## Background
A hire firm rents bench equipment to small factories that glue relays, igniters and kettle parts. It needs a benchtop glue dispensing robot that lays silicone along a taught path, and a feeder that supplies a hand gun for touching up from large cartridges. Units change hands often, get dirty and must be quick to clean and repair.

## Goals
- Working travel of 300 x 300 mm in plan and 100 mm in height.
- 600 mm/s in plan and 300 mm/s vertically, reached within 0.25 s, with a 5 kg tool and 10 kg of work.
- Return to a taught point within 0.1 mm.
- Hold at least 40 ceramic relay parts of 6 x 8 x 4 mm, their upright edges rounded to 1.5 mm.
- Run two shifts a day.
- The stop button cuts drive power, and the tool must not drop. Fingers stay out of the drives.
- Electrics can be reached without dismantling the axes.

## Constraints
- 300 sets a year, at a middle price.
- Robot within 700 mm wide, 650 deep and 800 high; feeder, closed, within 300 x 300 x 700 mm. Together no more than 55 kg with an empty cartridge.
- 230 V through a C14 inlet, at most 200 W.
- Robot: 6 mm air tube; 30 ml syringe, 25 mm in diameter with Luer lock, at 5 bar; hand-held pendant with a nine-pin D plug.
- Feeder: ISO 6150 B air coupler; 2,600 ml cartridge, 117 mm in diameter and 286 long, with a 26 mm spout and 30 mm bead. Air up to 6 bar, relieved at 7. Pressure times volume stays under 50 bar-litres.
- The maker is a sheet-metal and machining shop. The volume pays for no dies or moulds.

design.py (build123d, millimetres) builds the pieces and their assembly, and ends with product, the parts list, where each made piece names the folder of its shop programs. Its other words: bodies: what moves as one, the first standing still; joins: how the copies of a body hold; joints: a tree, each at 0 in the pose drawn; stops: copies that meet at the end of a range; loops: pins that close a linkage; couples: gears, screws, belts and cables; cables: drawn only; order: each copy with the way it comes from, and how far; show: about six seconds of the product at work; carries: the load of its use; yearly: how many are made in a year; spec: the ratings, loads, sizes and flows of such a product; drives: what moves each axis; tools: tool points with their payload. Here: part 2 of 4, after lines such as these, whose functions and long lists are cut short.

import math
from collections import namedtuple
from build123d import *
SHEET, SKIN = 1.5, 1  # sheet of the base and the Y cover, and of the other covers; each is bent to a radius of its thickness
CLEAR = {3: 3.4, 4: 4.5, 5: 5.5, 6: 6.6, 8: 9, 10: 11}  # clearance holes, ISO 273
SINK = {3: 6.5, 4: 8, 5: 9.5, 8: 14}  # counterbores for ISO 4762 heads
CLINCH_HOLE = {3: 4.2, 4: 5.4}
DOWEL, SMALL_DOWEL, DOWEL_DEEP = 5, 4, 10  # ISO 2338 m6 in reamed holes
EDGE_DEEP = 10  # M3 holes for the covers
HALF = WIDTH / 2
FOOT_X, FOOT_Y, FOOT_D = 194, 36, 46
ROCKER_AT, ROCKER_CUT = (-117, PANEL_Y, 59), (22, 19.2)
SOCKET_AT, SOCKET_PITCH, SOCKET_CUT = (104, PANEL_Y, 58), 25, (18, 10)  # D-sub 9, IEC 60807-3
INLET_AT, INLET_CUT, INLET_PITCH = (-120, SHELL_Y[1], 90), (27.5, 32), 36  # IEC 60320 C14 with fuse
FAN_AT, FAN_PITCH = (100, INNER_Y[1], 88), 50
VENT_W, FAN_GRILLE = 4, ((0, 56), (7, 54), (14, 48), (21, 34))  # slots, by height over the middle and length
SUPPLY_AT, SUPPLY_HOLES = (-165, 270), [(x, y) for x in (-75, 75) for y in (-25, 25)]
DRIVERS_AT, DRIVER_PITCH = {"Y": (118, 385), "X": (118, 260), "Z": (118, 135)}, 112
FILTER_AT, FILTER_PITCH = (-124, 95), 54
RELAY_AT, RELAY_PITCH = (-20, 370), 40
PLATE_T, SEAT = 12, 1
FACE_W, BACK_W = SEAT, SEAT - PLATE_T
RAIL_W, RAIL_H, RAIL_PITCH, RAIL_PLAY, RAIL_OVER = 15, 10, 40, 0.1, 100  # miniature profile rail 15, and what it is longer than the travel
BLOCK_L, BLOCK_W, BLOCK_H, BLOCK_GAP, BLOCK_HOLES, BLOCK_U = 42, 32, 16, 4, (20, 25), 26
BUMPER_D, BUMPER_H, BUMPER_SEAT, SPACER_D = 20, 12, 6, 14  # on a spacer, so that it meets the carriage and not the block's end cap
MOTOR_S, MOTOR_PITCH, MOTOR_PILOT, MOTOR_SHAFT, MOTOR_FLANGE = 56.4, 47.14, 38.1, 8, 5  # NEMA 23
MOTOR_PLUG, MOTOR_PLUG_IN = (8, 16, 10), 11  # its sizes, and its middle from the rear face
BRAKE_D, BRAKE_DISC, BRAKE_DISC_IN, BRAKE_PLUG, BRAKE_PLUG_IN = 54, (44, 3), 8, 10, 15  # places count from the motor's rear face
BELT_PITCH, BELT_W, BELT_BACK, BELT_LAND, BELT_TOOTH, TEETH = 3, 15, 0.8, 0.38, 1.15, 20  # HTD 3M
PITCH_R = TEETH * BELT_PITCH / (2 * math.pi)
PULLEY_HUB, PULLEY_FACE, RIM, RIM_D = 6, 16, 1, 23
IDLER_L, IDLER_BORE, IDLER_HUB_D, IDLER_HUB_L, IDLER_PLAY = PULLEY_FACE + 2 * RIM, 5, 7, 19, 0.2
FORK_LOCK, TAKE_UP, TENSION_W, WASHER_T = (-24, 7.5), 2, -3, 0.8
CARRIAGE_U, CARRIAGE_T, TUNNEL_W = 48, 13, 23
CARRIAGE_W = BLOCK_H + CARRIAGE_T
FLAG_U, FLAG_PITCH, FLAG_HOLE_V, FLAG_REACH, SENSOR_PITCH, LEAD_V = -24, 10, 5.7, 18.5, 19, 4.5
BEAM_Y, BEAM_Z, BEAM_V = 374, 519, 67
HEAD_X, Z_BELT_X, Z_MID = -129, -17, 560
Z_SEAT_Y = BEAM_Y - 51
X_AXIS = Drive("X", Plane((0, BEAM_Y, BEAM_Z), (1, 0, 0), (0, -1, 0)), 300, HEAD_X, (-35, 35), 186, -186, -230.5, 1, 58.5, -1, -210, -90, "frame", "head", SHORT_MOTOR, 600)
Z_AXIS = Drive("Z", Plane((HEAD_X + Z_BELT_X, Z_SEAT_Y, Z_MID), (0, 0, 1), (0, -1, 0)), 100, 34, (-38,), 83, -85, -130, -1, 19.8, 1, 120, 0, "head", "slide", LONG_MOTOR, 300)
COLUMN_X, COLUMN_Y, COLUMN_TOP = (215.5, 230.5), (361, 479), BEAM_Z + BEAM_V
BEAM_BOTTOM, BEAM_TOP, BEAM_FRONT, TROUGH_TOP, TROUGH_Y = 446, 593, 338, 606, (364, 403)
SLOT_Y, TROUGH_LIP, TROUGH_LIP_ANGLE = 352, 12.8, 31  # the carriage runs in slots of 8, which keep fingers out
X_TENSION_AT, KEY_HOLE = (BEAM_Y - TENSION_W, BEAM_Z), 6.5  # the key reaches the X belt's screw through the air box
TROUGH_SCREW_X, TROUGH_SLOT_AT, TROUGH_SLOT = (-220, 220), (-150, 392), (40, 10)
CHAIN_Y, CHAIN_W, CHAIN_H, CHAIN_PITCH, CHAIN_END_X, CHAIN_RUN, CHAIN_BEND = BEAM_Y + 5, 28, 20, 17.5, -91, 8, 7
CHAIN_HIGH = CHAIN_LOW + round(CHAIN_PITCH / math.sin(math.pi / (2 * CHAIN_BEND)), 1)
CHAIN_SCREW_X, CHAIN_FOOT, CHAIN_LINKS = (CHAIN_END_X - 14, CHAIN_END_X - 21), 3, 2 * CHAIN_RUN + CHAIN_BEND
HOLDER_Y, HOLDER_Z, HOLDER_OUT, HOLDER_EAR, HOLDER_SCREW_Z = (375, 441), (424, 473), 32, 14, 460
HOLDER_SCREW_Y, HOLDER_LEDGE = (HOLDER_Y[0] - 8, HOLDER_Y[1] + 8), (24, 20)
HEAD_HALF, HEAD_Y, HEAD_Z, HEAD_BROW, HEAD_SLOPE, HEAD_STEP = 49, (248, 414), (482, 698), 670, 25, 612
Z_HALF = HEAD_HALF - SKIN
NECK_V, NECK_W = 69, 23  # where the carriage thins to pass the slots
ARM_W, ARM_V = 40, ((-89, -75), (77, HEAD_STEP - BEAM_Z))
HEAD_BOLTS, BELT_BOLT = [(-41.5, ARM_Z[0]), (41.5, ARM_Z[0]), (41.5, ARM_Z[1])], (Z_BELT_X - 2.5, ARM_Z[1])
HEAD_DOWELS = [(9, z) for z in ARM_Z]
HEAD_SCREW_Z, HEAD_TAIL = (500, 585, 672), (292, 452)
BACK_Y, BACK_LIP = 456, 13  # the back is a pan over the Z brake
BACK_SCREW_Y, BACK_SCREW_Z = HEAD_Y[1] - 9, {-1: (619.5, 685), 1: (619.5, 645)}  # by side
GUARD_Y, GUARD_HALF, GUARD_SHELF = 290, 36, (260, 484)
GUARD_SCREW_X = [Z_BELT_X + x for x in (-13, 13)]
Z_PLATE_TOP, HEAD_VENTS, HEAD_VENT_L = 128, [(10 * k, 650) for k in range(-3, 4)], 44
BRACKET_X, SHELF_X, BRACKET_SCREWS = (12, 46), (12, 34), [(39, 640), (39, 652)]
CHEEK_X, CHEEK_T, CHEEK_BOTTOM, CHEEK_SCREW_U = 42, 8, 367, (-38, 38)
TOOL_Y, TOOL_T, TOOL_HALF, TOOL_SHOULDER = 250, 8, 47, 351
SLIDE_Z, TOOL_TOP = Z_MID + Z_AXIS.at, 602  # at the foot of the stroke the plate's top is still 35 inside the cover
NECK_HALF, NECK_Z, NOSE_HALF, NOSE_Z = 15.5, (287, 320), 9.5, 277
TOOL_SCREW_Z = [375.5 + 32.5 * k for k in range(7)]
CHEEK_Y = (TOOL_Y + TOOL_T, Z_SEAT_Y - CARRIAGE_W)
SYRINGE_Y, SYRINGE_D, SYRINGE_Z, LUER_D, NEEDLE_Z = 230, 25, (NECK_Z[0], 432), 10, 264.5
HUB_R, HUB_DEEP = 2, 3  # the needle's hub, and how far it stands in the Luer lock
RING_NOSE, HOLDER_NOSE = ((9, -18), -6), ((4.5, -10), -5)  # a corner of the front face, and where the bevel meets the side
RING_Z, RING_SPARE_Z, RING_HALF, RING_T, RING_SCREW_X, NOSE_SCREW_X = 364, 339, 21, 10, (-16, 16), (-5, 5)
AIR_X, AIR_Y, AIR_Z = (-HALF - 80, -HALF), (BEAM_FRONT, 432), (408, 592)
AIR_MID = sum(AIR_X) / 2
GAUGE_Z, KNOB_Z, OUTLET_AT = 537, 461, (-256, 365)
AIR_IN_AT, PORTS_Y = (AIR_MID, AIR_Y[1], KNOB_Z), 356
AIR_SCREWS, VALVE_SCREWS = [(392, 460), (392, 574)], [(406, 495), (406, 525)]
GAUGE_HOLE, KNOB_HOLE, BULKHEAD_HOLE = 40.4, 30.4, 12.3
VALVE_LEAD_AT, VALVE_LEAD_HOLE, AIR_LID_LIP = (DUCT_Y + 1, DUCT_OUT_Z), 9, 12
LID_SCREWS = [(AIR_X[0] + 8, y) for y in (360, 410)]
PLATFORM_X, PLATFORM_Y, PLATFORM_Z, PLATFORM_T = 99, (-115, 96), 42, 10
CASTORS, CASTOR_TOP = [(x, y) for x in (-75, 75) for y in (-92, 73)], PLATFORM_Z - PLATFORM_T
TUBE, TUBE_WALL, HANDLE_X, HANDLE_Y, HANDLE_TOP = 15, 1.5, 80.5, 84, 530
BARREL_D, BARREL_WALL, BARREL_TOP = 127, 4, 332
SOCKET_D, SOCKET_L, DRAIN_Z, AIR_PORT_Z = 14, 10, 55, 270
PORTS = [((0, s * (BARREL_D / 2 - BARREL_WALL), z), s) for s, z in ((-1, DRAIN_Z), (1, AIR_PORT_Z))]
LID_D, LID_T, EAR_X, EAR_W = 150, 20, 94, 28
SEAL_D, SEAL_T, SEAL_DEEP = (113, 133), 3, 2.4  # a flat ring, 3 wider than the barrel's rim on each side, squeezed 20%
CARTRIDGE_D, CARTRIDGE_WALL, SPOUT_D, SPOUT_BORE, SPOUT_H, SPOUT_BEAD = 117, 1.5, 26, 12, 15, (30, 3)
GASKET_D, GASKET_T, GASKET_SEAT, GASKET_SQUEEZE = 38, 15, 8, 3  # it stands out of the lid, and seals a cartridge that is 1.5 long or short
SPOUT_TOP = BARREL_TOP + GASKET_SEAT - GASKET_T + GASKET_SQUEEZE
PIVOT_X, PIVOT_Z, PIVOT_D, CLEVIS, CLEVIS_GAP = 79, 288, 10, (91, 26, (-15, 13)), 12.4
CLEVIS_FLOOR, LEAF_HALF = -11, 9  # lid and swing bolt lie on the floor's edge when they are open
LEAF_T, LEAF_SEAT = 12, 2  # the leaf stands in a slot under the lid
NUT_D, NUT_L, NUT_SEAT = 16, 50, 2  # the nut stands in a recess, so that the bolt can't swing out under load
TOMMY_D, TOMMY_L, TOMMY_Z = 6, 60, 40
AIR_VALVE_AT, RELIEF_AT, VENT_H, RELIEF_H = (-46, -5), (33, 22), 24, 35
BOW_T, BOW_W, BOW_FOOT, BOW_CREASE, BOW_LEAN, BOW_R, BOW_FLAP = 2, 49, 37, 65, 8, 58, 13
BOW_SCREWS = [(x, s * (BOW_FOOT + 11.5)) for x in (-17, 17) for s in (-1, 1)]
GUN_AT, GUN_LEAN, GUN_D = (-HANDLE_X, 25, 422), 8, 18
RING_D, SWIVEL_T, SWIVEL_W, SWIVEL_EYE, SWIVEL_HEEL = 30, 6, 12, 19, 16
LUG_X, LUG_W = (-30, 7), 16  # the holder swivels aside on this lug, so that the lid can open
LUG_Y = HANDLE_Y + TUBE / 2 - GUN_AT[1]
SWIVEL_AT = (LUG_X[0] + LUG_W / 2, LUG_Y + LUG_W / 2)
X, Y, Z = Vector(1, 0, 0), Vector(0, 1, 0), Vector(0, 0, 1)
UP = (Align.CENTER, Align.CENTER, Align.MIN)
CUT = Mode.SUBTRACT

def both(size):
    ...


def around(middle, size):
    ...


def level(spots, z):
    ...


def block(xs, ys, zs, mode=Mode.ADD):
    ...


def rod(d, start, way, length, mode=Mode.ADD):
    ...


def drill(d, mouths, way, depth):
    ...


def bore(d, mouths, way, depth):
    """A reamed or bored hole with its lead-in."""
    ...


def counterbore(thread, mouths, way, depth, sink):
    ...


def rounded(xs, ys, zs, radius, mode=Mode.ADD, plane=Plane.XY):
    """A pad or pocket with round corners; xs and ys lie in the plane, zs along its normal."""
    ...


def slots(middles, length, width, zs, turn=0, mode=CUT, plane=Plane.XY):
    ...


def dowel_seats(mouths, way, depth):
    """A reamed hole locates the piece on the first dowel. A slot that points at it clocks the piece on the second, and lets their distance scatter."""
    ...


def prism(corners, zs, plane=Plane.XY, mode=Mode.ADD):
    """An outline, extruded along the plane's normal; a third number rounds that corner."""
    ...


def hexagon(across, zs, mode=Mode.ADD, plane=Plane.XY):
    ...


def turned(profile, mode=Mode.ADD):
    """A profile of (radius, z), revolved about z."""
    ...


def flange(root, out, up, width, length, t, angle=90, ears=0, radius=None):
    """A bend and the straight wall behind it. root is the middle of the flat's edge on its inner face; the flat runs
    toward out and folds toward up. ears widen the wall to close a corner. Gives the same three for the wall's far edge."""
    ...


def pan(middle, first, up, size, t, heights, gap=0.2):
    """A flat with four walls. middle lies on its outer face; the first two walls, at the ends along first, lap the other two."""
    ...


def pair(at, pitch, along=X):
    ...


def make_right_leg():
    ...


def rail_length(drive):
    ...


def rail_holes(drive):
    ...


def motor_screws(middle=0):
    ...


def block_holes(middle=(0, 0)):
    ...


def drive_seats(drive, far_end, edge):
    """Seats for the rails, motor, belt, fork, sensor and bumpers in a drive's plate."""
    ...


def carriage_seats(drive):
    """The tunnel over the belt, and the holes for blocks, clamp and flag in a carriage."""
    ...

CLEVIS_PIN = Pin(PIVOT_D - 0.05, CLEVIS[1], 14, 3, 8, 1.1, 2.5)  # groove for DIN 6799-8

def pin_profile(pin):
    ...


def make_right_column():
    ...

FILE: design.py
def make_trough():
    half, floor = COLUMN_X[1] - 0.3, (COLUMN_TOP, COLUMN_TOP + SKIN)
    with BuildPart() as trough:
        block(both(half), (TROUGH_Y[0], TROUGH_Y[1] - 2 * SKIN), floor)
        flange((0, TROUGH_Y[1] - 2 * SKIN, floor[1]), Y, Z, 2 * half, TROUGH_TOP - COLUMN_TOP - 2 * SKIN, SKIN)
        flange((0, TROUGH_Y[0], floor[1]), -Y, Z, 2 * half, TROUGH_LIP, SKIN, TROUGH_LIP_ANGLE)
        drill(CLEAR[3], [(x, CHAIN_Y, COLUMN_TOP) for x in TROUGH_SCREW_X + CHAIN_SCREW_X], Z, SKIN)
        slots([TROUGH_SLOT_AT], *TROUGH_SLOT, floor)  # the chain's cables come up here
    return trough.part


def make_pendant_holder():
    out, high, mid_z = HALF + HOLDER_OUT, HOLDER_Z[1] - HOLDER_Z[0], sum(HOLDER_Z) / 2
    ys = (HOLDER_Y[0] + 2 * SKIN, HOLDER_Y[1] - 2 * SKIN)
    with BuildPart() as holder:
        block((out - SKIN, out), ys, HOLDER_Z)
        for y, way in zip(ys, (-Y, Y)):
            edge, on, _ = flange((out - SKIN, y, mid_z), way, -X, high, HOLDER_OUT - 4 * SKIN, SKIN)
            flange(edge + way * SKIN, on, way, high, HOLDER_EAR - SKIN, SKIN)
        flange((out - SKIN, sum(ys) / 2, HOLDER_Z[0]), -Z, -X, *HOLDER_LEDGE, SKIN)  # the pendant stands on this
        drill(CLEAR[3], [(HALF, y, HOLDER_SCREW_Z) for y in HOLDER_SCREW_Y], X, SKIN)
    return holder.part


# Head

def on_z_plate(spots):
    """Places given as x from the head's middle and z, as u and v of the Z drive."""
    return [(z - Z_MID, Z_BELT_X - x) for x, z in spots]


def on_x_carriage(spots):
    return [(x, z - BEAM_Z) for x, z in spots]


CHEEK_SCREWS = [(u, Z_BELT_X - x) for u in CHEEK_SCREW_U for x in both(CHEEK_X)]
CHEEK_DOWELS = [(0, Z_BELT_X - x) for x in both(CHEEK_X)]
HEAD_SCREW_Y, Z_PLATE_FOOT = Z_SEAT_Y + 5, Z_MID + Z_AXIS.end
Z_BACK_Y = Z_SEAT_Y - BACK_W
SHELF_Z = CHAIN_HIGH - CHAIN_H / 2


def make_x_carriage():
    with BuildPart() as carriage:
        block(both(CARRIAGE_U), both(NECK_V), (BLOCK_H, NECK_W))
        block(both(CARRIAGE_U), (ARM_V[0][0], ARM_V[1][1]), (NECK_W, CARRIAGE_W))
        for vs in ARM_V:  # the arms reach under and over the front cover
            block(both(CARRIAGE_U), vs, (CARRIAGE_W, ARM_W))
        carriage_seats(X_AXIS)
        drill(5, level(on_x_carriage([*HEAD_BOLTS, BELT_BOLT]), ARM_W), -Z, 14)
        bore(DOWEL, level(on_x_carriage(HEAD_DOWELS), ARM_W), -Z, DOWEL_DEEP)
    return carriage.part


def make_z_plate():
    vs = around(Z_BELT_X, 2 * Z_HALF)
    with BuildPart() as plate:
        block((Z_AXIS.end, Z_PLATE_TOP), vs, (BACK_W, FACE_W))
        drive_seats(Z_AXIS, Z_PLATE_TOP, vs[1])
        counterbore(5, level(on_z_plate(HEAD_BOLTS), FACE_W), -Z, PLATE_T, 5.5)
        drill(CLEAR[5], level(on_z_plate([BELT_BOLT]), FACE_W), -Z, PLATE_T)
        dowel_seats(level(on_z_plate(HEAD_DOWELS), BACK_W), Z, PLATE_T)
        drill(4, level(on_z_plate(BRACKET_SCREWS), FACE_W), -Z, PLATE_T)
        for v, way in zip(vs, (Y, -Y)):
            drill(3, [(z - Z_MID, v, Z_SEAT_Y - HEAD_SCREW_Y) for z in HEAD_SCREW_Z], way, EDGE_DEEP)
        drill(3, [(Z_AXIS.end, Z_BELT_X - x, Z_SEAT_Y - HEAD_SCREW_Y) for x in GUARD_SCREW_X], X, EDGE_DEEP)
    return plate.part


def make_z_carriage():
    with BuildPart() as carriage:
        block(both(CARRIAGE_U), around(Z_BELT_X, 2 * CHEEK_X + CHEEK_T), (BLOCK_H, CARRIAGE_W))
        carriage_seats(Z_AXIS)
        drill(CLEAR[4], level(CHEEK_SCREWS, BLOCK_H), Z, CARRIAGE_T)
        bore(SMALL_DOWEL, level(CHEEK_DOWELS, CARRIAGE_W), -Z, CARRIAGE_T)
    return carriage.part


def make_cheek():
    with BuildPart() as cheek:
        block(around(0, CHEEK_T), CHEEK_Y, (CHEEK_BOTTOM, SLIDE_Z + CARRIAGE_U))
        drill(4, [(0, CHEEK_Y[0], z) for z in TOOL_SCREW_Z], Y, 12)
        drill(4, [(0, CHEEK_Y[1], SLIDE_Z + u) for u in CHEEK_SCREW_U], -Y, 11)
        for y, way in zip(CHEEK_Y, (Y, -Y)):  # two dowels in line locate the tool plate from the carriage
            bore(SMALL_DOWEL, [(0, y, SLIDE_Z)], way, DOWEL_DEEP)
    return cheek.part


BROW = Vector(HEAD_Y[0] + SKIN, HEAD_BROW)  # the cover's inner face, as y and z: where the slope starts and where it ends
CREST = Vector(BROW.X + (HEAD_Z[1] - SKIN - HEAD_BROW) / math.tan(math.radians(HEAD_SLOPE)), HEAD_Z[1] - SKIN)


def make_head_cover():
    first, second = (SKIN * math.tan(math.radians(angle) / 2) for angle in (90 - HEAD_SLOPE, HEAD_SLOPE))
    with BuildPart() as cover:
        block(both(HEAD_HALF), (HEAD_Y[0], BROW.X), (HEAD_Z[0], HEAD_BROW - first))
        edge, on, under = flange((0, BROW.X, HEAD_BROW - first), Z, Y, 2 * HEAD_HALF, (CREST - BROW).length - first - second, SKIN, 90 - HEAD_SLOPE)
        flange(edge, on, under, 2 * HEAD_HALF, HEAD_Y[1] - CREST.X - second, SKIN, HEAD_SLOPE)
    return cover.part


def head_side(s):
    prism([(BROW.X, HEAD_Z[0]), (HEAD_TAIL[0], HEAD_Z[0]), (*HEAD_TAIL, 2), (Z_BACK_Y, HEAD_TAIL[1]), (Z_BACK_Y, HEAD_STEP, 1), (HEAD_Y[1], HEAD_STEP),
           (HEAD_Y[1], CREST.Y), (CREST.X, CREST.Y, SKIN), (BROW.X, BROW.Y, SKIN)], (s * Z_HALF, s * HEAD_HALF), Plane.YZ)
    drill(CLEAR[3], [(s * Z_HALF, HEAD_SCREW_Y, z) for z in HEAD_SCREW_Z] + [(s * Z_HALF, BACK_SCREW_Y, z) for z in BACK_SCREW_Z[s]], X * s, SKIN)


def make_left_head_side():
    with BuildPart() as side:
        head_side(-1)
    return side.part


def make_right_head_side():
    with BuildPart() as side:
        head_side(1)
        rounded((CHAIN_Y - CHAIN_W / 2 - 2, HEAD_Y[1] + 5), (CHAIN_HIGH - CHAIN_H - 2, CHAIN_HIGH + CHAIN_H / 2 + 1.5), (Z_HALF, HEAD_HALF), 2, CUT, Plane.YZ)  # for the chain
    return side.part


def make_head_back():
    edge, inner, deep = 2 * SKIN, BACK_Y - SKIN, BACK_Y - HEAD_Y[1] + BACK_LIP
    half, zs = Z_HALF - edge, (HEAD_STEP + edge, CREST.Y - 0.3 - edge)
    with BuildPart() as back:
        block(both(half), (inner, BACK_Y), zs)
        for z, way, length in zip(zs, (-Z, Z), (inner - SKIN - Z_BACK_Y - 1, deep)):
            flange((0, inner, z), way, -Y, 2 * half, length, SKIN, ears=SKIN - 0.2)
        for s in (-1, 1):
            flange((s * half, inner, sum(zs) / 2), X * s, -Y, zs[1] - zs[0], deep, SKIN, ears=edge)
            drill(CLINCH_HOLE[3], [(s * Z_HALF, BACK_SCREW_Y, z) for z in BACK_SCREW_Z[s]], X * -s, SKIN)
        slots(HEAD_VENTS, HEAD_VENT_L, VENT_W, (-BACK_Y, -inner), 90, plane=Plane.XZ)  # vents behind the motor
    return back.part


def make_belt_guard():
    """Shuts the head's foot, with a shelf between the cheeks, so that no finger gets to the Z belt."""
    edge, floor, (front, shelf) = 2 * SKIN, (Z_PLATE_FOOT - SKIN, Z_PLATE_FOOT), GUARD_SHELF
    half, side = Z_HALF - edge, (CHEEK_Y[1] + edge, Z_SEAT_Y - edge)
    with BuildPart() as guard:
        block(both(GUARD_HALF), (GUARD_Y + edge, Z_BACK_Y), floor)
        block(both(half), side, floor)
        for s in (-1, 1):
            flange((s * half, sum(side) / 2, floor[1]), X * s, Z, side[1] - side[0], HEAD_TAIL[1] - floor[1] - edge, SKIN)
        flange((0, GUARD_Y + edge, floor[1]), -Y, Z, 2 * GUARD_HALF, shelf - floor[1] - edge, SKIN)
        flange((0, GUARD_Y, shelf - SKIN), Z, -Y, 2 * GUARD_HALF, GUARD_Y - SKIN - front, SKIN)
        drill(CLEAR[3], [(x, HEAD_SCREW_Y, floor[0]) for x in GUARD_SCREW_X], Z, SKIN)
        drill(SINK[4], [(Z_BELT_X, Z_SEAT_Y - TENSION_W, floor[0])], Z, SKIN)  # for the tension screw
    return guard.part


def make_chain_bracket():
    edge = 2 * SHEET
    with BuildPart() as bracket:
        block(BRACKET_X, (Z_BACK_Y, Z_BACK_Y + SHEET), (BRACKET_SCREWS[0][1] - 7, SHELF_Z - edge))
        flange((sum(SHELF_X) / 2, Z_BACK_Y + SHEET, SHELF_Z - edge), Z, Y, SHELF_X[1] - SHELF_X[0], CHAIN_Y + CHAIN_W / 2 - Z_BACK_Y - edge, SHEET)
        drill(CLEAR[4], [(x, Z_BACK_Y, z) for x, z in BRACKET_SCREWS], Y, SHEET)
        drill(CLINCH_HOLE[3], [(x - HEAD_X, CHAIN_Y, SHELF_Z) for x in CHAIN_SCREW_X], -Z, SHEET)
    return bracket.part


NOSE_MID = (NOSE_Z + NECK_Z[0]) / 2


def make_tool_plate():
    side = [(TOOL_HALF, TOOL_TOP, 1), (TOOL_HALF, TOOL_SHOULDER), (NECK_HALF, NECK_Z[1], 6), (NECK_HALF, NECK_Z[0]), (NOSE_HALF, NOSE_Z)]
    with BuildPart() as plate:
        prism(side + [(-c[0], *c[1:]) for c in side[::-1]], (-TOOL_Y, -CHEEK_Y[0]), Plane.XZ)
        counterbore(4, [(x, TOOL_Y, z) for x in both(CHEEK_X) for z in TOOL_SCREW_Z], Y, TOOL_T, 4.2)
        drill(CLEAR[3], [(x, TOOL_Y, z) for x in RING_SCREW_X for z in (RING_Z, RING_SPARE_Z)] + [(x, TOOL_Y, NOSE_MID) for x in NOSE_SCREW_X], Y, TOOL_T)
        bore(SMALL_DOWEL, [(x, CHEEK_Y[0], SLIDE_Z) for x in both(CHEEK_X)], -Y, TOOL_T)
    return plate.part


def bevelled_block(half, nose, high):
    """A holder's outline about the syringe's axis, from the tool plate forward. Gives its back and its front."""
    back, ((flat, front), shoulder) = TOOL_Y - SYRINGE_Y, nose
    prism([(half, back), (-half, back), (-half, shoulder), (-flat, front), (flat, front), (half, shoulder)], around(0, high))
    return back, front


def make_syringe_ring():
    with BuildPart() as ring:
        back, front = bevelled_block(RING_HALF, RING_NOSE, RING_T)
        bore(SYRINGE_D + 0.2, [(0, 0, RING_T / 2)], -Z, RING_T)  # 30 ml barrel
        drill(3, [(x, back, 0) for x in RING_SCREW_X], -Y, 11)
        drill(4, [(0, front, 0)], Y, -front)
    return ring.part


def make_nose_holder():
    high = NECK_Z[0] - NOSE_Z
    with BuildPart() as holder:
        back, front = bevelled_block(NOSE_HALF, HOLDER_NOSE, high)
        bore(LUER_D + 0.2, [(0, 0, high / 2)], -Z, high)  # Luer lock collar, ISO 80369-7
        drill(3, [(x, back, 0) for x in NOSE_SCREW_X], -Y, 11)
        drill(3, [(0, front, 0)], Y, -front)
    return holder.part


# Air box

def make_air_box():
    middle, size = (AIR_X[1], sum(AIR_Y) / 2, sum(AIR_Z) / 2), (AIR_Y[1] - AIR_Y[0], AIR_Z[1] - AIR_Z[0])
    with BuildPart() as box:
        pan(middle, Y, -X, size, SKIN, (AIR_X[1] - AIR_X[0],) * 2)
        drill(GAUGE_HOLE, [(AIR_MID, AIR_Y[0], GAUGE_Z)], Y, SKIN)
        drill(KNOB_HOLE, [(AIR_MID, AIR_Y[0], KNOB_Z)], Y, SKIN)
        drill(BULKHEAD_HOLE, [(*OUTLET_AT, AIR_Z[1])], -Z, SKIN)
        drill(BULKHEAD_HOLE, [AIR_IN_AT], -Y, SKIN)
        drill(KEY_HOLE, [(AIR_X[1], *X_TENSION_AT)], -X, SKIN)
        drill(CLEAR[3], level(LID_SCREWS, AIR_Z[0]), Z, size[1])
        drill(CLEAR[4], [(AIR_X[1], y, z) for y, z in AIR_SCREWS], -X, SKIN)
        drill(CLEAR[3], [(AIR_X[1], y, z) for y, z in VALVE_SCREWS], -X, SKIN)
        drill(VALVE_LEAD_HOLE, [(AIR_X[1], *VALVE_LEAD_AT)], -X, SKIN)
    return box.part


def make_air_box_lid():
    ys, zs = (AIR_Y[0] + SKIN + 0.3, AIR_Y[1] - SKIN - 0.3), (AIR_Z[0] + 3 * SKIN, AIR_Z[1] - 3 * SKIN)
    with BuildPart() as lid:
        block((AIR_X[0], AIR_X[0] + SKIN), ys, zs)
        for z, way in zip(zs, (-Z, Z)):
            flange((AIR_X[0] + SKIN, sum(ys) / 2, z), way, X, ys[1] - ys[0], AIR_LID_LIP, SKIN)
        drill(CLINCH_HOLE[3], level(LID_SCREWS, AIR_Z[0]), Z, AIR_Z[1] - AIR_Z[0])
    return lid.part


# Feeder

def make_platform():
    with BuildPart() as platform:
        rounded(both(PLATFORM_X), PLATFORM_Y, (CASTOR_TOP, PLATFORM_Z), 3)
        drill(6, level(CASTORS, CASTOR_TOP), Z, 8)
    return platform.part


def square_tube(length, mitres):
    """Along z from 0, with the mitred ends closing in toward +x."""
    low, high = (TUBE / 2 * m for m in mitres)
    prism([(-TUBE / 2, -low), (TUBE / 2, low), (TUBE / 2, length - high), (-TUBE / 2, length + high)], around(0, TUBE), Plane.XZ)
    rounded(around(0, TUBE), around(0, TUBE), (-TUBE, length + TUBE), TUBE_WALL, Mode.INTERSECT)
    block(around(0, TUBE - 2 * TUBE_WALL), around(0, TUBE - 2 * TUBE_WALL), (-TUBE, length + TUBE), CUT)


POST_LENGTH = HANDLE_TOP - TUBE / 2 - PLATFORM_Z


def make_handle_post():
    with BuildPart() as post:
        square_tube(POST_LENGTH, (0, 1))
    return post.part


def make_handle_bar():
    with BuildPart() as bar:
        square_tube(2 * HANDLE_X, (1, 1))
    return bar.part


def make_barrel():
    with BuildPart() as barrel:
        rod(BARREL_D, (0, 0, PLATFORM_Z), Z, BARREL_TOP - PLATFORM_Z)
        drill(BARREL_D - 2 * BARREL_WALL, [(0, 0, PLATFORM_Z)], Z, BARREL_TOP - PLATFORM_Z)
        for (x, _, z), s in PORTS:
            drill(SOCKET_D, [(x, s * BARREL_D / 2, z)], Y * -s, 2 * BARREL_WALL)
    return barrel.part


def make_clevis():
    """Welded on with the lid clamped in place, which sets the hinge's height."""
    out, wide, zs = CLEVIS
    with BuildPart() as clevis:
        block((BARREL_D / 2 - 3, out), around(0, wide), zs)
        drill(BARREL_D, [(0, 0, zs[0])], Z, zs[1] - zs[0])
        rounded((PIVOT_X - 12.5, out + 10), around(0, CLEVIS_GAP), (CLEVIS_FLOOR, zs[1]), 4.2, CUT)
        bore(PIVOT_D, [(PIVOT_X, -wide / 2, 0)], Y, wide)
    return clevis.part


def make_clevis_pin():
    with BuildPart() as pin:
        turned(pin_profile(CLEVIS_PIN))
    return pin.part


def make_hinge_leaf():
    top = BARREL_TOP + LEAF_SEAT - PIVOT_Z
    with BuildPart() as leaf:
        prism([*[(x, -LEAF_HALF, LEAF_HALF - 0.5) for x in both(LEAF_HALF)], (LEAF_HALF, top), (-LEAF_HALF, top)], around(0, LEAF_T), Plane.XZ)
        bore(PIVOT_D, [(0, -LEAF_T / 2, 0)], Y, LEAF_T)
        drill(8, [(0, 0, top)], -Z, 24)
    return leaf.part


def make_lid():
    with BuildPart() as lid:
        with BuildSketch() as outline:
            Circle(LID_D / 2)
            RectangleRounded(2 * EAR_X, EAR_W, 3)
            fillet([v for v in outline.vertices() if abs(math.hypot(v.X, v.Y) - LID_D / 2) < 0.01 and abs(v.Y) > 1], 6)
            with Locations((PIVOT_X + 15, 0)):
                SlotCenterToCenter(30, PIVOT_D + 0.6, mode=CUT)  # the swing bolt drops in here
        extrude(amount=LID_T)
        with BuildSketch():  # the seal's groove
            Circle(SEAL_D[1] / 2)
            Circle(SEAL_D[0] / 2, mode=CUT)
        extrude(amount=SEAL_DEEP, mode=CUT)
        bore(GASKET_D, [(0, 0, 0)], Z, GASKET_SEAT)  # for the spout's gasket
        rounded((-EAR_X - 5, LEAF_HALF + 1.5 - PIVOT_X), around(0, LEAF_T + 0.1), (0, LEAF_SEAT), 1.4, CUT)
        drill(NUT_D + 1, [(PIVOT_X, 0, LID_T)], -Z, NUT_SEAT)
        drill(16, [(0, 0, LID_T)], -Z, LID_T)
        drill(10, level([AIR_VALVE_AT, RELIEF_AT], LID_T), -Z, LID_T)
        drill(4, level(BOW_SCREWS, LID_T), -Z, 13)
        counterbore(8, [(-PIVOT_X, 0, LID_T)], -Z, LID_T, 8)
    return lid.part


NUT_LEAD, NUT_DEEP = 0.8, 26


def make_long_nut():
    r = NUT_D / 2
    with BuildPart() as nut:
        turned([(0, 0), (r - NUT_LEAD, 0), (r, NUT_LEAD), (r, NUT_L - NUT_LEAD), (r - NUT_LEAD, NUT_L), (0, NUT_L)])
        drill(10, [(0, 0, 0)], Z, NUT_DEEP)
        bore(TOMMY_D, [(0, -r, TOMMY_Z)], Y, NUT_D)
    return nut.part


def make_hose_bow():
    lean = math.radians(BOW_LEAN)
    leg = ((BOW_R + BOW_T) * math.cos(lean) - BOW_FOOT - BOW_T) / math.sin(lean)
    with BuildPart() as bow:
        block(around(0, BOW_W), (-BOW_FOOT - 2 * BOW_T - BOW_FLAP, -BOW_FOOT - 2 * BOW_T), (0, BOW_T))
        edge, on, inside = flange((0, -BOW_FOOT - 2 * BOW_T, BOW_T), Y, Z, BOW_W, BOW_CREASE, BOW_T)
        edge, on, inside = flange(edge, on, inside, BOW_W, leg, BOW_T, BOW_LEAN)
        edge, on, inside = flange(edge - inside * BOW_T, on, -inside, BOW_W, leg, BOW_T, 180 + 2 * BOW_LEAN, radius=BOW_R)
        edge, on, inside = flange(edge - inside * BOW_T, on, -inside, BOW_W, BOW_CREASE, BOW_T, BOW_LEAN)
        flange(edge, on, inside, BOW_W, BOW_FLAP, BOW_T)
        drill(CLEAR[4], level(BOW_SCREWS, 0), Z, BOW_T)
    return bow.part


def make_gun_holder():
    """A ring on an arm, whose heel meets the post when it is swung aside."""
    reach = Vector(SWIVEL_AT)
    with BuildPart() as holder:
        with BuildSketch():
            Circle(RING_D / 2)
            with Locations(reach):
                Circle(SWIVEL_EYE / 2)
            with Locations(reach * (1 + SWIVEL_HEEL / reach.length) / 2):
                SlotCenterToCenter(reach.length + SWIVEL_HEEL, SWIVEL_W, rotation=X.get_angle(reach))
        extrude(amount=-SWIVEL_T)
        drill(GUN_D + 0.6, [(0, 0, 0)], -Z, SWIVEL_T)
        drill(CLEAR[6], [reach], -Z, SWIVEL_T)
    return holder.part


def make_holder_lug():
    with BuildPart() as lug:
        rounded(LUG_X, (LUG_Y, LUG_Y + LUG_W), (-2 * SWIVEL_T, -SWIVEL_T), 2)
        drill(CLEAR[6], [(*SWIVEL_AT, -SWIVEL_T)], -Z, SWIVEL_T)
    return lug.part


RIGHT_LEG, RIGHT_COLUMN = make_right_leg(), make_right_column()


# Bought parts

def make_cap_screw(d, length):
    head, key, lead = {3: 5.5, 4: 7, 5: 8.5, 6: 10, 8: 13}[d], {3: 2.5, 4: 3, 5: 4, 6: 5, 8: 6}[d], 0.12 * d
    with BuildPart() as screw:
        turned([(0, -length), (d / 2 - lead, -length), (d / 2, lead - length), (d / 2, 0), (head / 2, 0), (head / 2, d - lead), (head / 2 - lead, d), (0, d)])
        hexagon(key, (d / 2, d), CUT)
    return screw.part


def make_button_screw(d, length):
    r, high, key, lead = {3: 2.85, 4: 3.8}[d], 0.55 * d, {3: 2, 4: 2.5}[d], 0.12 * d
    with BuildPart() as screw:
        with BuildSketch(Plane.XZ):
            with BuildLine():
                Polyline((key * 0.6, high), (0, high), (0, -length), (d / 2 - lead, -length), (d / 2, lead - length), (d / 2, 0), (r, 0), (r, 0.3))
                RadiusArc((r, 0.3), (key * 0.6, high), -d)
            make_face()
        revolve(axis=Axis.Z)
        hexagon(key, (0.2 * d, high), CUT)
    return screw.part


def make_set_screw(d, length):
    with BuildPart() as screw:
        turned([(0, -length), (0.38 * d, -length), (d / 2, 0.12 * d - length), (d / 2, 0), (0, 0)])
        hexagon(d / 2, (-d / 2, 0), CUT)
    return screw.part


def make_nut(d, across, high):
    with BuildPart() as nut:
        hexagon(across, (0, high))
        drill(d, [(0, 0, 0)], Z, high)
    return nut.part


def make_lock_nut():
    with BuildPart() as nut:
        hexagon(10, (0, 5.2))
        turned([(0, 5.2), (4.7, 5.2), (4.7, 6.3), (4, 7), (0, 7)])
        drill(6, [(0, 0, 0)], Z, 7)
    return nut.part


def make_sleeve(bore, d, length):
    with BuildPart() as sleeve:
        Cylinder(d / 2, length, align=UP)
        drill(bore, [(0, 0, 0)], Z, length)
    return sleeve.part


def make_clinch_nut(d):
    body, high = {3: (6.3, 1.5), 4: (7.9, 2)}[d]
    with BuildPart() as nut:
        turned([(d / 2, -0.9), (CLINCH_HOLE[d] / 2, -0.9), (CLINCH_HOLE[d] / 2, 0), (body / 2, 0), (body / 2, high), (d / 2, high)])
    return nut.part


def make_stud(d, length):
    with BuildPart() as stud:
        Cylinder(d / 2, length, align=UP)
    return stud.part


def make_dowel(d, length):
    with BuildPart() as dowel:
        Cylinder(d / 2, length, align=UP)
        chamfer(dowel.edges().filter_by(GeomType.CIRCLE), d / 10)
    return dowel.part


def make_e_clip(groove, d, thick):
    with BuildPart() as clip:
        Cylinder(d / 2, thick, align=UP)
        drill(groove, [(0, 0, 0)], Z, thick)
        block((0, d), around(0, 0.84 * groove), (0, thick), CUT)
    return clip.part


def rail_section(length, play):
    w, waist, h = RAIL_W / 2 + play, 6.3 + play, RAIL_H + play
    side = [(w, -play), (w, 4.5), (waist, 5.8), (waist, 6.8), (w, 8), (w, h - 0.5), (w - 0.5, h)]
    return side + [(-v, z) for v, z in side[::-1]], around(0, length), Plane.YZ


def make_rail(drive):
    with BuildPart() as rail:
        prism(*rail_section(rail_length(drive), 0))
        mouths = [(u, 0, RAIL_H) for u in rail_holes(drive)]
        drill(3.5, mouths, -Z, RAIL_H)
        drill(6, mouths, -Z, 4.5)
    return rail.part


def make_rail_block():
    with BuildPart() as carriage:
        block(around(0, 26.7), around(0, BLOCK_W), (BLOCK_GAP, BLOCK_H))
        block(around(0, BLOCK_L), around(0, BLOCK_W - 1), (BLOCK_GAP, BLOCK_H - 0.6))  # end caps and wipers
        prism(*rail_section(BLOCK_L, 0.1), mode=CUT)
        drill(3, level(block_holes(), BLOCK_H), -Z, 4.5)
    return carriage.part


def make_bumper():
    with BuildPart() as bumper:
        turned([(3.1, 0), (BUMPER_D / 2, 0), (BUMPER_D / 2, BUMPER_H), (5.2, BUMPER_H), (5.2, BUMPER_SEAT), (3.1, BUMPER_SEAT)])
    return bumper.part


def motor_body(zs):
    """A length of the motor behind its flange, with room for the screws' heads."""
    a, b = MOTOR_S / 2, MOTOR_PITCH / 2 - 4.8
    quarter = [(a, b), (b, b, 4), (b, a)]
    prism([(sx * c[0], sy * c[1], *c[2:]) for sx, sy in ((1, 1), (-1, 1), (-1, -1), (1, -1)) for c in quarter[::sx * sy]], zs)

def make_motor_flange():
    with BuildPart() as cap:
        rounded(around(0, MOTOR_S), around(0, MOTOR_S), (-MOTOR_FLANGE, 0), 4)
        rod(MOTOR_PILOT, (0, 0, 0), Z, 1.6)
        drill(5.1, level(motor_screws(), 0), -Z, MOTOR_FLANGE)
        drill(MOTOR_SHAFT + 0.1, [(0, 0, 1.6)], -Z, 1.6 + MOTOR_FLANGE)
    return cap.part


def make_motor_stator(motor):
    out, wide, long = MOTOR_PLUG
    with BuildPart() as stator:
        motor_body((-motor.length, -MOTOR_FLANGE))
        drill(35.4, [(0, 0, -MOTOR_FLANGE)], -Z, motor.length - 18.8)
        drill(MOTOR_SHAFT + 0.1, [(0, 0, -MOTOR_FLANGE)], -Z, motor.length - 8 + motor.brake)
        block((MOTOR_S / 2, MOTOR_S / 2 + out), around(0, wide), around(MOTOR_PLUG_IN - motor.length, long))  # keyed plug
    return stator.part


def make_motor_rotor(motor):
    r, end, rear = MOTOR_SHAFT / 2, 4 - motor.length - motor.brake / 2, 13.9 - motor.length
    with BuildPart() as rotor:
        turned([(0, end), (r, end), (r, rear), (17.5, rear), (17.5, -5.1), (r, -5.1), (r, 20.5), (3.5, 21), (0, 21)])
        block(both(4), (MOTOR_SHAFT / 2 - 0.5, MOTOR_SHAFT), (2.5, 21), CUT)
    return rotor.part


def make_brake(motor):
    """Springs clamp its disc until its coil has 24 V."""
    with BuildPart() as brake:
        rod(BRAKE_D, (0, 0, -motor.length), -Z, motor.brake)
        drill(MOTOR_SHAFT + 1, [(0, 0, -motor.length)], -Z, motor.brake / 2)
        drill(BRAKE_DISC[0] + 2, [(0, 0, -motor.length - BRAKE_DISC_IN - 0.1)], Z, BRAKE_DISC_IN + 0.1)
        block((BRAKE_D / 2 - 2, MOTOR_S / 2 + MOTOR_PLUG[0]), around(0, BRAKE_PLUG), around(-motor.length - BRAKE_PLUG_IN, BRAKE_PLUG))  # keyed plug
    return brake.part


PULLEY_SCREWS = [(X, MOTOR_SHAFT / 2), (Y, MOTOR_SHAFT / 2 - 0.5)]  # the second bears on the flat


def toothed_wheel(low):
    """The teeth between two rims, from z = low up."""
    with BuildSketch(Plane.XY.offset(low + RIM)) as teeth:
        Circle(PITCH_R - BELT_LAND)
        with PolarLocations(PITCH_R - BELT_LAND, TEETH):
            SlotOverall(2 * BELT_TOOTH + 0.3, 2.1, mode=CUT)
    extrude(teeth.sketch, amount=PULLEY_FACE)
    for z in (low, low + RIM + PULLEY_FACE):
        rod(RIM_D, (0, 0, z), Z, RIM)


def make_pulley():
    with BuildPart() as pulley:
        toothed_wheel(PULLEY_HUB)
        rod(16, (0, 0, 0), Z, PULLEY_HUB)
        drill(MOTOR_SHAFT, [(0, 0, 0)], Z, PULLEY_HUB + PULLEY_FACE + 2 * RIM)
        for way, _ in PULLEY_SCREWS:
            drill(3, [(0, 0, PULLEY_HUB / 2)], way, 8)
    return pulley.part


def make_idler():
    with BuildPart() as idler:
        toothed_wheel((IDLER_HUB_L - IDLER_L) / 2)
        drill(IDLER_HUB_D + 0.1, [(0, 0, 0)], Z, IDLER_HUB_L)
    return idler.part


def make_belt(drive):
    """Endless, about the pulley at the origin and the idler toward -x."""
    span, wrap = drive.motor - drive.idler, math.pi * PITCH_R

    def along(s, out):
        s, r = s % (2 * (span + wrap)), PITCH_R + out
        flip = s >= span + wrap
        s -= flip * (span + wrap)
        x, y = (-s, r) if s <= span else (-span - r * math.sin((s - span) / PITCH_R), r * math.cos((s - span) / PITCH_R))
        return (-span - x, -y) if flip else (x, y)

    tooth = [(-0.95, 0), (-0.5, BELT_TOOTH), (0.5, BELT_TOOTH), (0.95, 0)]
    with BuildPart() as belt:
        with BuildSketch():
            with Locations((-span / 2, 0)):
                SlotCenterToCenter(span, 2 * (PITCH_R + BELT_BACK))
            Polygon(*[along(k * BELT_PITCH + s, -BELT_LAND - deep) for k in range(round(2 * (span + wrap) / BELT_PITCH)) for s, deep in tooth], align=None, mode=CUT)
        extrude(amount=BELT_W / 2, both=True)
    return belt.part


def make_sensor():
    with BuildPart() as sensor:
        rounded(both(13), both(3.5), (0, 3), 1.5)
        block(both(3.2), both(6.7), (0, 12))
        block(both(3.2), both(2.5), (4.5, 12), CUT)
        drill(3.2, [(u, 0, 0) for u in around(0, SENSOR_PITCH)], Z, 3)
    return sensor.part


def chain_cheeks(outer, inner):
    """Half links along x: outer cheeks with their eyes at the origin, inner cheeks with their pins a pitch further on."""
    r, ends = CHAIN_H / 2, [(0, 0), (CHAIN_PITCH, 0)]
    with BuildSketch(Plane.XZ, mode=Mode.PRIVATE) as web:
        with Locations((CHAIN_PITCH / 2, 0)):
            Rectangle(CHAIN_PITCH - 7, CHAIN_H)
        with Locations(*[end for end, there in zip(ends, (outer, inner)) if there]):
            Circle(r + 0.2, mode=CUT)
        Rectangle(2 * CHAIN_PITCH, CHAIN_H - 2 * CHAIN_FOOT, mode=CUT)
    extrude(web.sketch, amount=CHAIN_W / 2, both=True)  # cross bars; they are the stops too
    for there, near, far, face in ((outer, *ends, CHAIN_W / 2), (inner, *ends[::-1], CHAIN_W / 2 - 2.1)):
        for s in (-1, 1) if there else ():
            with BuildSketch(Plane.XZ.offset(s * face)) as cheek:
                with Locations(((near[0] + CHAIN_PITCH / 2) / 2, 0)):
                    Rectangle(CHAIN_PITCH / 2, CHAIN_H)
                with Locations(near):
                    Circle(r)
                if outer and inner:
                    with Locations(far):
                        Circle(r + 0.2, mode=CUT)
            extrude(cheek.sketch, amount=-2 * s)
    if outer:
        drill(6.3, [(0, -CHAIN_W / 2, 0)], Y, CHAIN_W)
    for s in (-1, 1) if inner else ():
        rod(6, (CHAIN_PITCH, s * (CHAIN_W / 2 - 2.1), 0), Y * s, 2.1)


def make_chain_link():
    with BuildPart() as link:
        chain_cheeks(True, True)
    return link.part


def make_chain_end(moving):
    """An end bracket; the moving one lies upside down, so its foot is on top."""
    holes = [CHAIN_END_X - x if moving else CHAIN_PITCH + x - CHAIN_END_X for x in CHAIN_SCREW_X]
    s = 1 if moving else -1
    with BuildPart() as end:
        chain_cheeks(moving, not moving)
        block((CHAIN_PITCH / 2 + 2 * s, holes[1] + 3.5 * s), around(0, CHAIN_W), (s * CHAIN_H / 2, s * (CHAIN_H / 2 - CHAIN_FOOT)))
        drill(CLEAR[3], [(x, 0, -CHAIN_H / 2) for x in holes], Z, CHAIN_H)
        block((CHAIN_PITCH / 2 + 2 * s, holes[1]), around(0, CHAIN_W), (-s * CHAIN_H / 2, s * (CHAIN_H / 2 - CHAIN_FOOT)), CUT)
    return end.part


def make_foot():
    r = FOOT_D / 2
    with BuildPart() as foot:
        turned([(0, 3), (r, 3), (r, 5.5), (r - 3, 8), (8, 11), (8, 14), (5, 14), (5, 44), (4, 45), (0, 45)])
    return foot.part


def make_foot_pad():
    with BuildPart() as pad:
        Cylinder(FOOT_D / 2 - 1, 3, align=UP)
    return pad.part


def make_button_body():
    with BuildPart() as body:
        turned([(0, -26), (7, -26), (7, -15), (8, -15), (8, 0), (9, 0), (9, 1), (7.6, 2), (6.1, 2), (6.1, -3.2), (0, -3.2)])
        for x in (-4, 0, 4):
            block(around(x, 0.5), both(1.4), (-33, -26))
    return body.part


def make_button():
    with BuildPart() as button:
        turned([(0, -0.7), (6, -0.7), (6, 2), (5.5, 2.3), (0, 2.3)])
    return button.part


def make_stop_body():
    with BuildPart() as body:
        turned([(0, -14), (7, -14), (7, -9.5), (8, -9.5), (8, 0), (11, 0), (11, 7), (9, 9), (6.1, 9), (6.1, 0), (0, 0)])
    return body.part


def make_stop_head():
    with BuildPart() as head:
        turned([(0, 4), (6, 4), (6, 13), (13, 13), (14, 15), (14, 26), (0, 26)])
        fillet(head.edges().group_by(Axis.Z)[-1], 5)
    return head.part


def make_stop_contacts():
    with BuildPart() as contacts:
        block(both(8.8), both(8.9), (-28, -14))
        for x in both(4.4):
            for y in both(5):
                block(around(x, 2.8), around(y, 0.5), (-34, -28))
    return contacts.part


def make_rocker_housing():
    """The rocker tips along x, about y."""
    half, wide = ROCKER_CUT[1] / 2, ROCKER_CUT[0]
    with BuildPart() as housing:
        rounded(both(10.5), both(12), (0, 2), 1)
        block(both(half - 0.15), around(0, wide - 0.3), (-12.5, 0))
        for s in (-1, 1):  # snap wedges
            prism([(s * (half - 0.2), -SHEET), (s * half, -SHEET), (s * (half + 0.6), -3), (s * (half - 0.2), -8)], both(4.8), Plane.XZ)
        block(both(half - 1.15), around(0, wide - 1.7), (-4.6, 2), CUT)
        drill(1.3, [(0, 0.4 - wide / 2, 1)], Y, wide - 0.8)
        for x in (0, 7):
            for y in both(5.5):
                block(around(x, 0.8), around(y, 4.8), (-20, -12.5))
    return housing.part


def make_rocker():
    with BuildPart() as rocker:
        prism([(-8, -1), (8, -1), (8, 2.4), (0, 2.4), (-7.2, 5), (-8, 3)], both(10), Plane.XZ)
        rod(1.2, (0, -10.55, 1), Y, 21.1)
    return rocker.part


def d_shell(wide, high, zs, mode=Mode.ADD):
    prism([(-wide / 2, high / 2, 2), (-wide / 2 + 1.3, -high / 2, 2), (wide / 2 - 1.3, -high / 2, 2), (wide / 2, high / 2, 2)], zs, mode=mode)


def make_d_socket():
    """Its flange lies behind the panel, whose face is z = 0."""
    with BuildPart() as socket:
        rounded(both(15.4), both(6.3), (-SHEET - 4, -SHEET), 1)
        d_shell(16.3, 7.9, (-SHEET - 10, 5))
        drill(3, pair((0, 0, -SHEET), SOCKET_PITCH), -Z, 4)
    return socket.part


def make_jack_post():
    with BuildPart() as post:
        hexagon(4.7, (0, 5))
        rod(3, (0, 0, 0), -Z, 5)
        drill(2.5, [(0, 0, 5)], -Z, 4)
    return post.part


def make_d_plug():
    with BuildPart() as plug:
        prism([(-16, 5), (16, 5), (16, 19, 2), (9.5, 21), (6, 40, 2), (-6, 40, 2), (-9.5, 21), (-16, 19, 2)], both(7.5), Plane.XZ)
        d_shell(17.4, 9, (0.5, 5))
        d_shell(16.4, 8, (0.5, 5), CUT)
        drill(2.7, pair((0, 0, 5), SOCKET_PITCH), Z, 17)
        drill(6, pair((0, 0, 19), SOCKET_PITCH), Z, 21)
        turned([(0, 40), *[(r - 0.2 * k, 40 + 4 * k + z) for k in range(5) for r, z in ((4.6, 0), (4.6, 2.6), (3.6, 2.6), (3.6, 4))], (0, 60)])  # bend guard
    return plug.part


def make_plug_screw():
    with BuildPart() as screw:
        turned([(0, 2), (1.25, 2), (1.25, 19), (2.4, 19), (2.4, 36), (1.8, 38), (0, 38)])
    return screw.part


def make_mains_inlet():
    with BuildPart() as inlet:
        rounded(both(15.5), both(18), (0, 3), 2)
        slots([(0, 0)], INLET_PITCH + 8, 10, (0, 3), mode=Mode.ADD)
        rounded(around(0, INLET_CUT[0] - 0.4), around(0, INLET_CUT[1] - 0.4), (-24, 0), 2)
        prism([(-12, -3), (12, -3), (12, 8), (7, 13), (-7, 13), (-12, 8)], (-14, 3), mode=CUT)
        block(both(11), (-14.5, -6), (2.5, 3), CUT)  # fuse drawer
        for x, y in ((-7, 3), (7, 3), (0, 7)):
            block(around(x, 2), around(y, 4), (-14, 0))
            block(around(x, 0.8), around(y, 6.3), (-32, -24))
        drill(CLEAR[3], pair((0, 0, 0), INLET_PITCH), Z, 3)
    return inlet.part


def make_ring_terminal():
    with BuildPart() as terminal:
        Cylinder(4, 0.8, align=UP)
        block(both(2), (-12, 0), (0, 0.8))
        block(both(3), (-17, -9), (0, 6))
        drill(4.3, [(0, 0, 0)], Z, 0.8)
    return terminal.part


def make_fan():
    with BuildPart() as fan:
        for zs in ((0, 4), (21, 25)):
            rounded(both(30), both(30), zs, 4)
        Cylinder(30, 25, align=UP)
        with GridLocations(FAN_PITCH, FAN_PITCH, 2, 2):  # posts round the screws
            Cylinder(4.5, 25, align=UP)
        drill(57, [(0, 0, 0)], Z, 25)
        Cylinder(15.5, 23, align=UP)
        with PolarLocations(22, 3):
            Box(14, 3, 3, align=UP)
        with PolarLocations(21, 7):
            with Locations(Location((0, 0, 13), (40, 0, 0))):
                Box(12.5, 1, 14)
        drill(4.3, [(x, y, 0) for x in both(FAN_PITCH / 2) for y in both(FAN_PITCH / 2)], Z, 25)
    return fan.part


def make_power_supply():
    with BuildPart() as supply:
        block(both(107.5), both(57.5), (0, 30))
        block((90.5, 107.5), both(56), (8, 30), CUT)
        block((92, 106), both(44), (8, 17))  # nine screw terminals
        drill(6, [(99, 9.5 * k, 17) for k in range(-4, 5)], -Z, 1)
        slots([(x, 8 * k) for x in (-65, -10, 45) for k in range(-5, 6)], 42, 3, (29, 30))
        drill(4, level(SUPPLY_HOLES, 0), Z, 5)
    return supply.part


def make_driver():
    with BuildPart() as driver:
        block(both(38), both(59), (0, 4))
        block((-26, 38), both(50), (4, 34))
        block((-38, -26), both(46), (4, 19))  # plug-in terminals: signals, supply, motor
        for k in range(6):  # cooling fins
            block(around(6 + 5.5 * k, 3), both(50), (26, 34), CUT)
        drill(CLEAR[4], pair((0, 0, 0), DRIVER_PITCH, Y), Z, 4)
    return driver.part


def flanged_can(size, pitch):
    slots([(0, 0)], pitch + 9, 12, (0, 1.5), mode=Mode.ADD)
    rounded(around(0, size[0]), around(0, size[1]), (0, size[2]), 2)
    drill(CLEAR[3], pair((0, 0, 0), pitch), Z, 1.5)


FILTER_TAB, RELAY_TAB = (9, 33, 12.5), (7, 10, 38)  # the tip of one of four push-on tabs


def make_line_filter():
    x, y, z = FILTER_TAB
    with BuildPart() as can:
        flanged_can((42, 50, 22), FILTER_PITCH)
        for s in (-1, 1):
            block(around(s * x, 6.3), both(y), around(z, 0.8))
    return can.part


def make_relay():
    x, y, z = RELAY_TAB
    with BuildPart() as relay:
        flanged_can((28, 32, 30), RELAY_PITCH)
        with GridLocations(2 * x, 2 * y, 2, 2):
            Box(6.3, 0.8, z, align=UP)
    return relay.part


def make_syringe_barrel():
    low, top, r = *SYRINGE_Z, SYRINGE_D / 2
    with BuildPart() as barrel:
        slots([(0, 0)], 43, SYRINGE_D + 1, (top - 2, top), mode=Mode.ADD)
        turned([(0, low - 8), (LUER_D / 2, low - 8), (LUER_D / 2, low), (8, low), (r, low + 5), (r, top), (0, top)])
        turned([(0, low - 8), (HUB_R, low - 8), (HUB_R, low - 8 + HUB_DEEP), (1, low - 8 + HUB_DEEP), (1, low + 1), (r - 1.3, low + 7), (r - 1.3, top), (0, top)], CUT)
    return barrel.part


def make_syringe_piston():
    r = SYRINGE_D / 2 - 1.3
    with BuildPart() as piston:
        turned([(0, 392), (r, 398), (r, 410), (r - 1, 410), (r - 1, 399), (0, 394)])
    return piston.part


def make_syringe_cap():
    top, r = SYRINGE_Z[1], SYRINGE_D / 2 - 1.3
    with BuildPart() as cap:
        side = [(24.5, -6, 2), (24.5, 6, 2), (0, 15, 14)]
        prism(side + [(-x, -y, round_) for x, y, round_ in side], (top, top + 5))
        for s in (-1, 1):  # hooks under the barrel's ears
            block((s * 21.7, s * 24.4), both(4), (top - 6, top))
            block((s * 17, s * 24.4), both(4), (top - 6, top - 2))
        turned([(0, top - 8), (r, top - 8), (r, top + 5), (9, top + 10), (3.5, top + 12), (3.5, top + 17), (5, top + 18), (5, top + 22), (2.5, top + 28), (0, top + 28)])
        drill(2, [(0, 0, top - 8)], Z, 36)
    return cap.part


def make_needle():
    low = SYRINGE_Z[0] - 8
    with BuildPart() as needle:
        turned([(0.3, NEEDLE_Z), (0.5, NEEDLE_Z), (0.5, low - 5), (HUB_R, low - 5), (HUB_R, low + HUB_DEEP), (1, low + HUB_DEEP), (1, low), (0.3, low - 4)])
    return needle.part


def make_gauge():
    with BuildPart() as gauge:
        turned([(0, -34), (5, -34), (5, -22), (17, -22), (17, -14), (20, -14), (20, 0), (21.5, 0), (21.5, 4), (20, 6), (18.5, 6), (18.5, 1), (0, 1)])
    return gauge.part


def make_gauge_dial():
    with BuildPart() as dial:
        rod(37, (0, 0, 1), Z, 2)
        drill(2, [(0, 0, 1)], Z, 2)
        with Locations((0, 0, 3)):
            with PolarLocations(14.5, 11, -45, 270, endpoint=True):
                Box(4, 0.8, 0.8, mode=CUT)
    return dial.part


def make_gauge_hand():
    with BuildPart() as hand:
        rod(4, (0, 0, 3), Z, 1)
        rod(2, (0, 0, 1), Z, 2)
        prism([(-5, -6), (-6, -5), (10.6, 11), (11, 10.6)], (3, 3.6))
    return hand.part


def make_regulator():
    """Its shoulder lies behind the panel, whose face is z = 0; the inlet points to -z, the gauge port to +y, the outlet to -y."""
    with BuildPart() as regulator:
        rounded(both(20), both(20), (-34, -SKIN), 5)
        rod(30, (0, 0, -SKIN), Z, 9)
        rod(20, (0, 0, 8), Z, 12)
        for start, way in (((0, -20, -18), -Y), ((0, 20, -18), Y), ((0, 0, -34), -Z)):
            rod(11, start, way, 11)
    return regulator.part


def make_regulator_knob():
    with BuildPart() as knob:
        turned([(10.1, 8.2), (14.5, 8.2), (14, 29), (12, 31), (0, 31), (0, 20.1), (10.1, 20.1)])
        with Locations((0, 0, 12)):
            with PolarLocations(15, 16):
                Cylinder(1.5, 19, align=UP, mode=CUT)
    return knob.part


def make_air_valve():
    wall, (y, z0), (_, z1) = AIR_X[1] - SKIN, *VALVE_SCREWS
    with BuildPart() as valve:
        block((wall - 22, wall), around(y, 30), (z0 - 10, z1 + 10))
        rounded((wall - 22, wall), around(y, 28), (z1 + 10, z1 + 33), 3)  # coil
        rod(10, (OUTLET_AT[0], y, z0 - 10), -Z, 10)  # pressure port
        rod(10, (OUTLET_AT[0], y - 15, (z0 + z1) / 2), -Y, 10)  # working port
        rod(8, (OUTLET_AT[0], y + 15, z1), Y, 6)  # exhaust silencer
        drill(3.2, [(wall, y, z) for y, z in VALVE_SCREWS], -X, 22)
    return valve.part


def make_cable_bush():
    r = VALVE_LEAD_HOLE / 2
    with BuildPart() as bush:
        turned([(3, -13), (r - 0.4, -13), (r, -12), (r, 0), (r + 1.5, 0), (r + 1.5, 1), (3.5, 1), (3, 0.5)])
    return bush.part


def make_trough_grommet():
    length, width = TROUGH_SLOT
    with BuildPart() as grommet:
        slots([(0, 0)], length, width, (0, SKIN), mode=Mode.ADD)
        for zs in ((-1, 0), (SKIN, SKIN + 1)):
            slots([(0, 0)], length + 2, width + 2, zs, mode=Mode.ADD)
        slots([(0, 0)], length - 2, width - 2, (-1, SKIN + 1))
    return grommet.part


def make_bulkhead(tube=None):
    with BuildPart() as fitting:
        hexagon(14, (0, 5))
        rod(12, (0, 0, 0), -Z, 10)
        rod(10, (0, 0, 5), Z, 3)
        drill(4, [(0, 0, 8)], -Z, 18)
        if tube:  # it pushes in from outside, up to a shoulder
            drill(tube, [(0, 0, 8)], -Z, 12)
    return fitting.part


def make_air_coupling():
    with BuildPart() as coupling:
        turned([(1, 0), (2, 0), (2, 8), (4.5, 8), (4.5, 12), *[(r, 13 + 6 * k + z) for k in range(3) for r, z in ((3, 0), (4.6, 2), (4.6, 4))], (3, 31), (3, 37), (1, 37)])
    return coupling.part


def make_castor_fork():
    with BuildPart() as fork:
        prism([(-17, CASTOR_TOP - 4), (17, CASTOR_TOP - 4), (9.5, 9), (-9.5, 9)], both(8), Plane.XZ)
        block(both(7.2), both(9), (0, 26), CUT)
        rod(34, (0, 0, CASTOR_TOP), -Z, 4)
        rod(6, (0, 0, CASTOR_TOP), Z, 6)
        rod(4, (-8, 0, 12.5), X, 16)
    return fork.part


def make_castor_wheel():
    with BuildPart() as wheel:
        rod(25, (-7, 0, 12.5), X, 14)
        fillet(wheel.edges().filter_by(GeomType.CIRCLE), 3)
        drill(4, [(-7, 0, 12.5)], X, 14)
    return wheel.part


def make_screw_plug():
    with BuildPart() as plug:
        hexagon(13, (0, 6))
        rod(10, (0, 0, 0), -Z, SOCKET_L)
    return plug.part


FEED_NECK, FEED_PORT_Z, FEED_BRANCH = 8, -18, (-16, 0, -11)


def make_feed_regulator():
    """Its outlet points to -y, its gauge port to -x and its inlet down."""
    with BuildPart() as regulator:
        rounded(both(20), both(20), (-34, -1), 5)
        rod(30, (0, 0, -1), Z, 9)
        rod(20, (0, 0, 8), Z, 12)
        rod(14, (0, -20, FEED_PORT_Z), -Y, FEED_NECK)
        rod(10, (0, -20 - FEED_NECK, FEED_PORT_Z), -Y, SOCKET_L)
        for mouth, way in (((-20, 0, FEED_PORT_Z), X), ((0, 0, -34), Z)):
            drill(10, [mouth], way, 10)
        for way in (-X, -Y, -Z):
            drill(4, [(0, 0, FEED_PORT_Z)], way, 20 + FEED_NECK + SOCKET_L)
    return regulator.part


def make_air_port():
    """A tee, with a plug for an ISO 6150 B coupler below and a branch for the gun's air."""
    with BuildPart() as port:
        rod(10, (0, 0, 0), Z, 8)
        hexagon(14, (-18, 0))
        turned([(0, -18), (5.5, -18), (5.5, -24), (4, -26), (4, -29), (5.5, -31), (5.5, -34), (4, -36), (4, -41.5), (0, -41.5)])
        rod(10, FEED_BRANCH, X, -FEED_BRANCH[0])
        drill(4, [(0, 0, 8)], -Z, 50)
        drill(4, [FEED_BRANCH], X, -FEED_BRANCH[0])
    return port.part


def make_swing_bolt():
    with BuildPart() as bolt:
        rod(18, (0, -6, 0), Y, 12)
        rod(10, (0, 0, 0), Z, 80)
        drill(PIVOT_D, [(0, -6, 0)], Y, 12)
    return bolt.part


def make_cartridge():
    low, top, neck = PLATFORM_Z, SPOUT_TOP, SPOUT_TOP - SPOUT_H
    r, inner, bead, lip = CARTRIDGE_D / 2, CARTRIDGE_D / 2 - CARTRIDGE_WALL, SPOUT_BEAD[0] / 2, SPOUT_TOP - SPOUT_BEAD[1]
    with BuildPart() as cartridge:  # it is lifted by the bead on its spout
        turned([(inner, low), (r, low), (r, neck - 3), (SPOUT_D / 2, neck), (SPOUT_D / 2, lip), (bead, lip), (bead, top), (SPOUT_BORE / 2, top),
                (SPOUT_BORE / 2, neck - 2), (inner, neck - 5), (inner, low + 11), (0, low + 11), (0, low + 8), (inner, low + 8)])
        block(both(CARTRIDGE_D), both(8), (low, low + 6), CUT)  # air reaches the piston here
    return cartridge.part


GLUE_PORT, PILOT_PORT, PILOT_OUT = (40, 0, 46), (-45, 0, 69), (-12, 15, 52)
GUN_PORT, GUN_INLET, TRIGGER_PORTS, TRIGGER_PIN = (9, 0, 93), (-12, 26, 30), [(-18, y, 42) for y in (4, 12)], (-17, 0, 19)
VALVE_STUD = (4, (-12, 7, 7), X, 9)  # diameter, root, way and length


def make_outlet_valve():
    with BuildPart() as valve:
        rod(16, (0, 0, -12), Z, 12)
        hexagon(22, (0, 12))
        rod(20, (0, 0, 12), Z, 50)
        rod(16, (0, 0, 46), X, 31)
        hexagon(16, (31, GLUE_PORT[0]), plane=Plane((0, 0, 46), Y, X))  # the hose's union nut
        drill(10, [(0, 0, -12)], Z, 63)
        rod(8, (26, 0, 46), Z, 8)
        drill(10, [(0, 0, 46)], X, GLUE_PORT[0])
        drill(4, [(26, 0, 54)], -Z, 2.5)
        rod(14, (-6, 0, 52), -X, 4)
        drill(8, [(-10, 0, 52)], X, 4)
    return valve.part


def make_outlet_lever():
    with BuildPart() as lever:
        prism([(22, 54), (30, 54), (45, 62), (45, 103), (43, 103), (43, 63), (29, 56), (22, 56)], both(4), Plane.XZ)
        rod(3.9, (26, 0, 54), -Z, 2.4)
    return lever.part


def make_pilot_regulator():
    with BuildPart() as regulator:
        rod(14, (-10, 0, 52), -X, 20)
        rod(19, (-30, 0, 52), -X, 31)
        rod(8, (-10, 0, 52), X, 4)
        rod(13, PILOT_PORT, -Z, 17)
        rod(6, (-20, 0, 52), Y, PILOT_OUT[1])  # outlet elbow
        rod(8, PILOT_OUT, -X, 13)
        drill(6, [PILOT_PORT], -Z, 5)
        drill(4, [PILOT_OUT], -X, 6)
    return regulator.part


def make_release_ring(port):
    with BuildPart() as ring:
        rod(8, port, Z, 1)
        rod(12, Vector(port) + Z, Z, 2.5)
        rod(6, port, -Z, 5)
        drill(4.2, [Vector(port) - Z * 5], Z, 8.5)
    return ring.part
